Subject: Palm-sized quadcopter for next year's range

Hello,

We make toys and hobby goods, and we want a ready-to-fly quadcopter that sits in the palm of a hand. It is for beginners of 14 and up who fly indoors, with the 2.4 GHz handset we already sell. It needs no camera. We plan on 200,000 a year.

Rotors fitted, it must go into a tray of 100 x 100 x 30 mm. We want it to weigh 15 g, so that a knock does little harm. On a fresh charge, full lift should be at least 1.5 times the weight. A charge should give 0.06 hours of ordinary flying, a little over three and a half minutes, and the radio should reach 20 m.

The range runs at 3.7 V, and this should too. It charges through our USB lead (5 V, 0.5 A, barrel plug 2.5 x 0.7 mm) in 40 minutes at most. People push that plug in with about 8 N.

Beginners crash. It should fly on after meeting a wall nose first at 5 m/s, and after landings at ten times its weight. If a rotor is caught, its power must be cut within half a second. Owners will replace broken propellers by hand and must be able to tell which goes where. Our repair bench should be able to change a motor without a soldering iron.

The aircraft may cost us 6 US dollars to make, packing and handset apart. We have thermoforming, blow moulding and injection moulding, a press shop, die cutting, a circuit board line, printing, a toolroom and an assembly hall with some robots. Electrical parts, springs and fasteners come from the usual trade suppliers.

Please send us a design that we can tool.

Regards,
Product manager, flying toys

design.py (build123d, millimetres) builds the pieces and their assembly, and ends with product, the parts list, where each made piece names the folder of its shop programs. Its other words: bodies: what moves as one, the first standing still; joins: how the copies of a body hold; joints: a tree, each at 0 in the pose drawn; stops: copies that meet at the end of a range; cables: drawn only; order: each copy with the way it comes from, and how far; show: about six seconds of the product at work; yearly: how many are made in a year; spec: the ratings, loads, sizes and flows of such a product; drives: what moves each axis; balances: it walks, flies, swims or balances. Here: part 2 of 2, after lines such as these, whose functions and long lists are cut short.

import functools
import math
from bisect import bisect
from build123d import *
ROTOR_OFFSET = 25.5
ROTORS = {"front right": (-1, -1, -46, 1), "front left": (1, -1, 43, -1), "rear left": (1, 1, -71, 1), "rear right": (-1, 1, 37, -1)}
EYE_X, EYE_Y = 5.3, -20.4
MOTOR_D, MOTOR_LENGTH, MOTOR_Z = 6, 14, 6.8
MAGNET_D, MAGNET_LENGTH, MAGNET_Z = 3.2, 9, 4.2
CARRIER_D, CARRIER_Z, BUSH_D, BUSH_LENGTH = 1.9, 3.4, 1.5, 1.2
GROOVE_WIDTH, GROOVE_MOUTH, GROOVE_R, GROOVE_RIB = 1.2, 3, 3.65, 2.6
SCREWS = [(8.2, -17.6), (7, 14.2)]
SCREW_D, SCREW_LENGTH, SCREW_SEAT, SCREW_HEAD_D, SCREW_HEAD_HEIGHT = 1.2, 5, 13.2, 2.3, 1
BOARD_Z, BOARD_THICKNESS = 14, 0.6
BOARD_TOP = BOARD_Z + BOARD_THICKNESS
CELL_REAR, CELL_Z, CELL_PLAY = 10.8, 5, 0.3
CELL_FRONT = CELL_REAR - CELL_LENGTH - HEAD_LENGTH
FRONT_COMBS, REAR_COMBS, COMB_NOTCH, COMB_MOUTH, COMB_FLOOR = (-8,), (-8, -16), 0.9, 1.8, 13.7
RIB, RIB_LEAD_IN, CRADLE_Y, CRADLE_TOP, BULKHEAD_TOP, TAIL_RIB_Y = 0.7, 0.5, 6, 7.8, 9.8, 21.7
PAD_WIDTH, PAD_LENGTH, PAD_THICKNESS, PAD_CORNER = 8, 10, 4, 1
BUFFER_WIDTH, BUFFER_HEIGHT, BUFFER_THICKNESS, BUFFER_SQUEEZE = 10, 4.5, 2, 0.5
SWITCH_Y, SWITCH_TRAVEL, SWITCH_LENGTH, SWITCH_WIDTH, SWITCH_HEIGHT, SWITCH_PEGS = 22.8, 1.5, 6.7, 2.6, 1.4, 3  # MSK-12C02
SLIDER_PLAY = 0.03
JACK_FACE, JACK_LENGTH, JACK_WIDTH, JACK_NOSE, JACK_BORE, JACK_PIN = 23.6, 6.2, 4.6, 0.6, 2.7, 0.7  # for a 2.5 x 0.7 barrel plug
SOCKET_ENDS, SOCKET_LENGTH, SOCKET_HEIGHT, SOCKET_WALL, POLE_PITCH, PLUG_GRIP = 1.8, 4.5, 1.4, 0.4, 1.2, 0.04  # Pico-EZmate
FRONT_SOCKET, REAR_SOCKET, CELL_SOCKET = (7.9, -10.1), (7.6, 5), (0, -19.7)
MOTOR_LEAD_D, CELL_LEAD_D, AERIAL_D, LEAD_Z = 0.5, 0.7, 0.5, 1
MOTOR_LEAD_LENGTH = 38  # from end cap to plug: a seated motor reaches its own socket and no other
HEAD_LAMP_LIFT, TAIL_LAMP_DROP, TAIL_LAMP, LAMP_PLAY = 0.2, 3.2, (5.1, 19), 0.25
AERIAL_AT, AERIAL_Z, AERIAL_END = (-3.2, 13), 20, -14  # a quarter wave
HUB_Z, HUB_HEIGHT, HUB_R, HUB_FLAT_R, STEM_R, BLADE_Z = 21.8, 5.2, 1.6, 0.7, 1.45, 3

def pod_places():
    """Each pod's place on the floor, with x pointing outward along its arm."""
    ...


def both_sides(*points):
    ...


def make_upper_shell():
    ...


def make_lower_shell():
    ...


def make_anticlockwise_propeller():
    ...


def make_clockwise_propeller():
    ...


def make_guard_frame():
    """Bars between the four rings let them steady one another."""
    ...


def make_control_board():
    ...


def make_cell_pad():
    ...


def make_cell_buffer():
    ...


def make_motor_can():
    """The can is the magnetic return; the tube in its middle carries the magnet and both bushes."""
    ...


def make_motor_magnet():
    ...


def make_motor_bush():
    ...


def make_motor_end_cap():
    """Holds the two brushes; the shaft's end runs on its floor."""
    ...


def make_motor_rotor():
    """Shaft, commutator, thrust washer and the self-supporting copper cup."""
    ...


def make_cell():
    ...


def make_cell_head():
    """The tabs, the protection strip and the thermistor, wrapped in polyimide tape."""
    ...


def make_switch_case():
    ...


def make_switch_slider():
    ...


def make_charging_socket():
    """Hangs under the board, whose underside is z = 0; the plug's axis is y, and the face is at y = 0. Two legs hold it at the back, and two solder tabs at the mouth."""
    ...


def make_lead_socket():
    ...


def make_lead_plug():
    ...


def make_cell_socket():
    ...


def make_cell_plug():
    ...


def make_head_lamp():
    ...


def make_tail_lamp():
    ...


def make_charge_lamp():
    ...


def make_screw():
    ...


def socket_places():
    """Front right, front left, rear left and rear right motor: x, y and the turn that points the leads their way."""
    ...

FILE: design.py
if __name__ == "__main__":
    motors = [place * Location((0, 0, MOTOR_Z)) for place in pod_places()]
    hubs = {hand: [Location((x * ROTOR_OFFSET, y * ROTOR_OFFSET, HUB_Z), angle) for x, y, angle, turn in ROTORS.values() if turn == hand] for hand in (1, -1)}
    sockets = [Location((x, y, BOARD_TOP), turn) for x, y, turn in socket_places()]
    can, magnet, bush, end_cap, rotor = make_motor_can(), make_motor_magnet(), make_motor_bush(), make_motor_end_cap(), make_motor_rotor()
    anticlockwise, clockwise = make_anticlockwise_propeller(), make_clockwise_propeller()
    socket, plug, screw = make_lead_socket(), make_lead_plug(), make_screw()
    head_lamp, buffer = make_head_lamp(), make_cell_buffer()
    buffer_z = BULKHEAD_TOP - BUFFER_HEIGHT / 2
    assembly = Compound(children=[
        Location() * make_lower_shell(),  # Lower shell-1
        Location() * make_upper_shell(),  # Upper shell-1
        Location() * make_guard_frame(),  # Guard frame-1
        *[place * can for place in motors],  # Motor can
        *[place * end_cap for place in motors],  # Motor end cap
        *[place * Location((0, 0, MAGNET_Z)) * magnet for place in motors],  # Motor magnet
        *[place * Location((0, 0, z)) * bush for place in motors for z in (CARRIER_Z, MOTOR_LENGTH - BUSH_LENGTH)],  # Motor bush
        *[place * rotor for place in motors],  # Motor rotor
        *[place * anticlockwise for place in hubs[1]],  # Anticlockwise propeller
        *[place * clockwise for place in hubs[-1]],  # Clockwise propeller
        Location((0, 0, BOARD_Z)) * make_control_board(),  # Control board-1
        Location((0, SWITCH_Y, BOARD_TOP)) * make_switch_case(),  # Switch case-1
        Location((-SWITCH_TRAVEL / 2, SWITCH_Y + SLIDER_PLAY, BOARD_TOP + SWITCH_HEIGHT / 2)) * make_switch_slider(),  # Switch slider-1
        Location((0, JACK_FACE, BOARD_Z)) * make_charging_socket(),  # Charging socket-1
        *[place * socket for place in sockets],  # Lead socket
        *[place * plug for place in sockets],  # Lead plug
        Location((*CELL_SOCKET, BOARD_TOP)) * make_cell_socket(),  # Cell socket-1
        Location((*CELL_SOCKET, BOARD_TOP)) * make_cell_plug(),  # Cell plug-1
        *[Location((x, y, BOARD_TOP)) * head_lamp for x, y in both_sides((EYE_X, EYE_Y))],  # Head lamp
        Location((-TAIL_LAMP[0], TAIL_LAMP[1], BOARD_Z), (180, 0, 0)) * make_tail_lamp(),  # Tail lamp-1
        Location((*TAIL_LAMP, BOARD_Z), (180, 0, 0)) * make_charge_lamp(),  # Charge lamp-1
        Location((0, 0, BOARD_Z - PAD_THICKNESS)) * make_cell_pad(),  # Cell pad-1
        Location((0, CELL_REAR, CELL_Z)) * make_cell(),  # Cell-1
        Location((0, CELL_FRONT, CELL_Z)) * make_cell_head(),  # Cell head-1
        *[Location((0, y, buffer_z), (turn, 0, 0)) * buffer for y, turn in ((CELL_FRONT, 90), (CELL_REAR, -90))],  # Cell buffer
        *[Location((x, y, SCREW_SEAT), (180, 0, 0)) * screw for x, y in both_sides(*SCREWS)],  # Screw
    ])

# ---------------------------------------------------------------- The product
MOTOR = ("coreless brushed DC motor 0614, 3.7 V 0.7 A, 2 ohm, 55000 rpm unloaded, N35H magnet, 0.8 mm shaft, neutral brushes for both directions, "
         f"leads {MOTOR_LEAD_LENGTH} long: two clockwise with red on plus, two anticlockwise with white on plus")
LEAD_COLOURS = {-1: ("red", "blue"), 1: ("white", "black")}  # by the rotor's hand: plus on pole 1, and the switched lead on pole 2
CELL = "LiPo pouch cell 601622, 25 long with its protection circuit and 10k NTC thermistor, 3.7 V 120 mAh, 25C steady, 50C burst, 3C fast charge, five leads"
SWITCH = "slide switch MSK-12C02, SPDT 12 V 50 mA, 2.5 mm lever"
PROPELLERS = ["Anticlockwise propeller-1", "Clockwise propeller-1", "Anticlockwise propeller-2", "Clockwise propeller-2"]
NUMBERS = range(1, len(ROTORS) + 1)
ON_BOARD = ["Switch case-1", *[f"Lead socket-{n}" for n in NUMBERS], "Cell socket-1"]
HEAD_LAMPS = ["Head lamp-1", "Head lamp-2"]
UNDER_BOARD = ["Charging socket-1", "Tail lamp-1", "Charge lamp-1"]


def motor_parts(n):
    return [f"Motor can-{n}", f"Motor end cap-{n}", f"Motor magnet-{n}", f"Motor bush-{2 * n - 1}", f"Motor bush-{2 * n}", f"Motor rotor-{n}"]


def way_point(place, point, direction):
    at, ahead = (place * Location(p) for p in (Vector(point), Vector(point) + Vector(direction).normalized()))
    return ["frame", [round(v, 2) for v in at.position], [round(v, 3) for v in ahead.position - at.position]]


def motor_lead(n, pole, colour):
    """Out of the end cap, up the groove in the pod, through the combs of the arm and into its plug."""
    x, y, _, _ = list(ROTORS.values())[n]
    socket_x, socket_y, turn = socket_places()[n]
    pod_at, socket_at = pod_places()[n], Location((socket_x, socket_y, BOARD_TOP), turn)
    beside, groove, bend = pole * MOTOR_LEAD_D / 2, GROOVE_R - MOTOR_LEAD_D / 2 - 0.09, 3.3 * MOTOR_LEAD_D
    in_comb, sweep = COMB_FLOOR + MOTOR_LEAD_D / 2 + 0.1, 2.2
    if y < 0:  # round the front screw boss
        approach = way_point(socket_at, (x * 3.3 + pole * MOTOR_LEAD_D, -6.3 + x * pole * 0.25, LEAD_Z), (-x * 0.65, 0.75, 0))
    else:
        approach = way_point(socket_at, (x * 1 + pole * MOTOR_LEAD_D, -5 + x * pole * 0.25, LEAD_Z - 0.3), (-x * 0.6, 0.8, 0.2))
    return {"d": MOTOR_LEAD_D, "finish": f"{colour} plastic", "through": [
        way_point(pod_at, (2 * bend - groove, beside, MOTOR_Z), (0, 0, -1)),
        way_point(pod_at, (bend - groove, beside, MOTOR_Z - bend), (-1, 0, 0)),
        way_point(pod_at, (-groove, beside, MOTOR_Z), (0, 0, 1)),
        way_point(pod_at, (-groove, beside, in_comb - sweep), (0, 0, 1)),
        way_point(pod_at, (-groove - sweep, beside, in_comb), (-1, 0, 0)),
        *[way_point(pod_at, (s - RIB, beside, in_comb), (-1, 0, 0)) for s in (FRONT_COMBS if y < 0 else REAR_COMBS)],
        approach,
        way_point(socket_at, (pole * POLE_PITCH / 2, -SOCKET_LENGTH / 2, LEAD_Z), (0, 1, 0))]}


def cell_lead(pole, colour):
    """Out of the cell's head, over the bulkhead, round the board's front edge and into its plug."""
    x, top, bend, mouth = pole * POLE_PITCH, BOARD_TOP + LEAD_Z, 3.4 * CELL_LEAD_D, CELL_SOCKET[1] - SOCKET_LENGTH / 2
    return {"d": CELL_LEAD_D, "finish": f"{colour} plastic", "through": [
        way_point(Location(), (x, CELL_FRONT, BULKHEAD_TOP + CELL_LEAD_D), (0, -1, 0)),
        way_point(Location(), (x, mouth, top - 2 * bend), (0, -1, 0)),
        way_point(Location(), (x, mouth - bend, top - bend), (0, 0, 1)),
        way_point(Location(), (x, mouth, top), (0, 1, 0))]}


def aerial():
    x, y = AERIAL_AT
    return {"d": AERIAL_D, "finish": "white plastic", "through": [
        way_point(Location(), (x, y, BOARD_TOP), (0, 0, 1)),
        way_point(Location(), (x, y - 5, AERIAL_Z), (0, -1, 0)),
        way_point(Location(), (x, AERIAL_END, AERIAL_Z), (0, -1, 0))]}


product = {
    "name": "Mini quad nano quadcopter",
    "yearly": 200000,
    # The shells are polypropylene, which fills their thin walls and lets the latches flex; the propellers are nylon, for stiff blades.
    "pieces": {
        "Upper shell": {"folder": "upper_shell", "material": "PP", "finish": "glossy black plastic"},
        "Lower shell": {"folder": "lower_shell", "material": "PP", "finish": "glossy black plastic"},
        "Guard frame": {"folder": "guard_frame", "material": "PP", "finish": "glossy black plastic"},
        "Anticlockwise propeller": {"folder": "anticlockwise_propeller", "material": "PA6", "finish": "#222222 plastic"},
        "Clockwise propeller": {"folder": "clockwise_propeller", "material": "PA6", "finish": "#222222 plastic"},
        "Control board": {"folder": "control_board", "material": "FR4", "finish": "black plastic"},
        "Cell pad": {"folder": "cell_pad", "material": "foam", "finish": "black foam"},
        "Cell buffer": {"folder": "cell_buffer", "material": "foam", "finish": "black foam"},
        "Motor can": {"bought": MOTOR, "material": "steel", "finish": "nickel", "grams": 0.8},
        "Motor end cap": {"bought": MOTOR, "material": "PA6", "finish": "black plastic", "grams": 0.05},
        "Motor magnet": {"bought": MOTOR, "material": "steel", "finish": "steel", "grams": 0.3},
        "Motor bush": {"bought": MOTOR, "material": "sintered bronze", "finish": "bronze", "grams": 0.01},
        "Motor rotor": {"bought": MOTOR, "material": "copper", "finish": "copper", "grams": 0.23},  # on a steel shaft
        "Switch case": {"bought": SWITCH, "material": "steel", "finish": "nickel", "grams": 0.06},
        "Switch slider": {"bought": SWITCH, "material": "PA6", "finish": "#e3cf9a plastic", "grams": 0.01},
        "Charging socket": {"bought": "DC barrel socket 2.5 x 0.7, 5 V 0.5 A, two legs and two solder tabs", "material": "PA6", "finish": "black plastic", "grams": 0.15},
        "Lead socket": {"bought": "Molex Pico-EZmate header 78171-0002, 2 poles 3 A", "material": "PA6", "finish": "black plastic", "grams": 0.025},
        "Lead plug": {"bought": "Molex Pico-EZmate plug 78172-0002, 2 poles 3 A", "material": "PA6", "finish": "white plastic", "grams": 0.02},
        "Cell socket": {"bought": "Molex Pico-EZmate header 78171-0005, 5 poles of 2.5 A", "material": "PA6", "finish": "black plastic", "grams": 0.05},
        "Cell plug": {"bought": "Molex Pico-EZmate plug 78172-0005, 5 poles of 2.5 A", "material": "PA6", "finish": "white plastic", "grams": 0.04},
        "Head lamp": {"bought": "2 mm tower LED, blue, 20 mA, wide angle", "material": "PC", "finish": "clear", "grams": 0.045},
        "Tail lamp": {"bought": "2 mm tower LED, red, 20 mA, wide angle", "material": "PC", "finish": "red plastic", "grams": 0.055},
        "Charge lamp": {"bought": "2 mm tower LED, green, 20 mA, wide angle", "material": "PC", "finish": "green plastic", "grams": 0.055},
        "Cell": {"bought": CELL, "material": "aluminium", "finish": "aluminium", "grams": 3.1},  # electrodes in a foil pouch
        "Cell head": {"bought": CELL, "material": "PET", "finish": "#d9a514 plastic", "grams": 0.3},  # the protection strip under polyimide tape
        "Screw": {"bought": f"TAPPING {SCREW_D}x{SCREW_LENGTH}"},
    },
    "bodies": {"frame": [], "slider": ["Switch slider-1"], **{f"{name} rotor": [f"Motor rotor-{n}", prop] for n, name, prop in zip(NUMBERS, ROTORS, PROPELLERS)}},
    "joins": [
        ["Upper shell-1", "Lower shell-1", "snap"],
        ["Guard frame-1", "Upper shell-1", "press"],  # its four sleeves grip the collars
        ["Cell pad-1", "Control board-1", "glue"],  # by its adhesive back
        ["Cell head-1", "Cell-1", "glue"],  # taped on by the cell's maker
        ["Cell buffer-1", "Cell head-1", "glue"], ["Cell buffer-2", "Cell-1", "glue"],  # by their adhesive backs
        *[[part, "Control board-1", "solder"] for part in ON_BOARD + HEAD_LAMPS + UNDER_BOARD],
        *[[f"Lead plug-{n}", f"Lead socket-{n}", "press"] for n in NUMBERS], ["Cell plug-1", "Cell socket-1", "press"],  # each clicks past a friction lock
        *[[f"Motor can-{n}", "Lower shell-1", "press"] for n in NUMBERS],  # the cage's ribs grip it on their ledge; the collar only centres it, and its lip takes the lift
        *[[prop, f"Motor rotor-{n}", "press"] for n, prop in zip(NUMBERS, PROPELLERS)],  # on three flats, down to the bore's floor
    ],
    "joints": [
        *[{"name": name, "type": "hinge", "on": "frame", "moves": f"{name} rotor", "at": [x * ROTOR_OFFSET, y * ROTOR_OFFSET, MOTOR_Z + MOTOR_LENGTH], "axis": [0, 0, hand]}
          for name, (x, y, _, hand) in ROTORS.items()],
        {"name": "power", "type": "slide", "on": "frame", "moves": "slider", "at": [0, SWITCH_Y, BOARD_TOP + SWITCH_HEIGHT / 2], "axis": [1, 0, 0], "range": [0, SWITCH_TRAVEL]},
    ],
    "stops": [{"joint": "power", "at": end, "between": ["Switch slider-1", "Switch case-1"]} for end in (0, SWITCH_TRAVEL)],
    # Flat out on a full cell, a motor turns its propeller at 40000 rpm with 0.3 mN m and 0.52 A; it hovers at 30000 rpm.
    "drives": [{"joint": name, "by": [f"Motor can-{n}", f"Motor rotor-{n}"], "rated": 0.0004, "peak": 0.001, "speed": 40000 * 6, "brake": False} for n, name in zip(NUMBERS, ROTORS)],
    "balances": True,  # it flies
    # Rails   CELL  3.7 V, 3 A steady and 6 A in a burst: the 120 mAh cell, by two red and two black leads (AWG 28) to its socket BT1, two poles each way (5 A steady),
    #               and to the slow 3 A fuse F1. Four motors that start together on a full cell take 4.2 V / (0.52 + 0.18 ohm) = 6 A, and are under 3 A in 60 ms;
    #               the cell's own protection strip opens at 4.28 V, 2.8 V and 8 A, so only on a short circuit
    #         VBAT  3.7 V, 2.1 A flat out: from the fuse through the high-side MOSFET Q5 (12 A), whose gate the tail slider SW1 works; off, it cuts all drives
    #         +3V0  3.0 V, 30 mA: regulator U4, for the controller U1, the inertial sensor U2 and the radio U3
    #         VUSB  5 V, 0.25 A: the charging socket J6, through D9 against a reversed plug, to the charger U5, which shuts off above 6.7 V: a wrong adapter of up to 20 V does no harm.
    #               It charges at 2C (the cell takes 3C) to 4.2 V in about 28 minutes, only between 0 and 45 C by the cell's thermistor (white lead), and has a timer.
    #               While the plug is in, Q6 holds the controller in reset, so that no motor can start
    # Motors  front right, front left, rear left, rear right: from VBAT, 0.7 A rated and 1.8 A stalled, two leads each (AWG 30) to J1 to J4,
    #         switched low by Q1 to Q4 (5.7 A), with freewheel diodes D1 to D4; no brakes and no encoders.
    #         All four sockets have VBAT on pole 1. The motor's leads set its direction: red and blue at J2 and J4 (clockwise), white and black at J1 and J3 (anticlockwise)
    # Sensors gyro and accelerometer U2 and the cell's voltage divider, on the board; the aerial wire goes to the radio U3.
    #         Each motor has a shunt (R14 to R17) on an input of its own: more than 1 A times the throttle (0 to 1) for 0.3 s is a caught propeller, and the controller stops all four
    # Lamps   blue D5 and D6 in the eyes and red D7 under the tail, from VBAT: heading, binding and a low cell; green D8 under the tail is lit until the cell is full
    "cables": [
        *[motor_lead(n, pole, colour) for n, (*_, hand) in enumerate(ROTORS.values()) for pole, colour in zip((-1, 1), LEAD_COLOURS[hand])],
        *[cell_lead(pole, colour) for pole, colour in enumerate(("red", "red", "white", "black", "black"), -2)], aerial(),
    ],
    "order": [
        {"put": ["Lower shell-1"]},
        {"group": "cell", "steps": [
            {"put": ["Cell-1", "Cell head-1"]},
            {"put": ["Cell buffer-1"], "from": [0, -1, 0], "travel": 5},
            {"put": ["Cell buffer-2"], "from": [0, 1, 0], "travel": 5}]},
        {"put": ["@cell"], "from": [0, 0, 1], "travel": 15},  # its plug lies forward, in the nose
        {"group": "board", "steps": [
            {"put": ["Control board-1"]},
            {"put": ON_BOARD + ["Switch slider-1"], "from": [0, 0, 1], "travel": 5},
            {"put": HEAD_LAMPS, "from": [0, 0, 1], "travel": 5},
            {"put": UNDER_BOARD + ["Cell pad-1"], "from": [0, 0, -1], "travel": 5}]},
        {"put": ["@board"], "from": [0, 0, 1], "travel": 22},
        {"put": ["Cell plug-1"], "from": [0, 0, 1], "travel": 15},
        # Each motor is plugged in, and its leads are pressed into the combs, before the next is taken. White and black leads go into the arms with one dot.
        *[{"put": parts, "from": [0, 0, 1], "travel": 22} for n in NUMBERS for parts in (motor_parts(n), [f"Lead plug-{n}"])],
        {"put": ["Upper shell-1"], "from": [0, 0, 1], "travel": 48},
        {"put": [f"Screw-{n}" for n in range(1, 5)], "from": [0, 0, -1], "travel": 20},
        {"put": ["Guard frame-1"], "from": [0, 0, 1], "travel": 56},
        {"put": PROPELLERS, "from": [0, 0, 1], "travel": 66},
    ],
    "show": [
        {"move": {"power": SWITCH_TRAVEL}, "seconds": 0.7},
        {"light": True, "seconds": 0.5},
        {"move": {name: 540 for name in ROTORS}, "seconds": 1.3},
        {"move": {name: 2520 for name in ROTORS}, "seconds": 2, "steady": True},
        {"move": {name: 4320 + 360 * hand for name, (*_, hand) in ROTORS.items()}, "seconds": 1.7, "steady": True},
    ],
    "spec": {"grams": 15, "volts": 3.7, "run_hours": 0.06,
             "loads": [*[{"on": prop, "newtons": 0.08, "way": [0, 0, 1]} for prop in PROPELLERS], {"on": "Cell-1", "newtons": 1.8, "way": [0, 0, -1]},
                       {"on": "Cell-1", "newtons": 14, "way": [0, -1, 0]}, {"on": "Charging socket-1", "newtons": 8, "way": [0, -1, 0]}]},
}
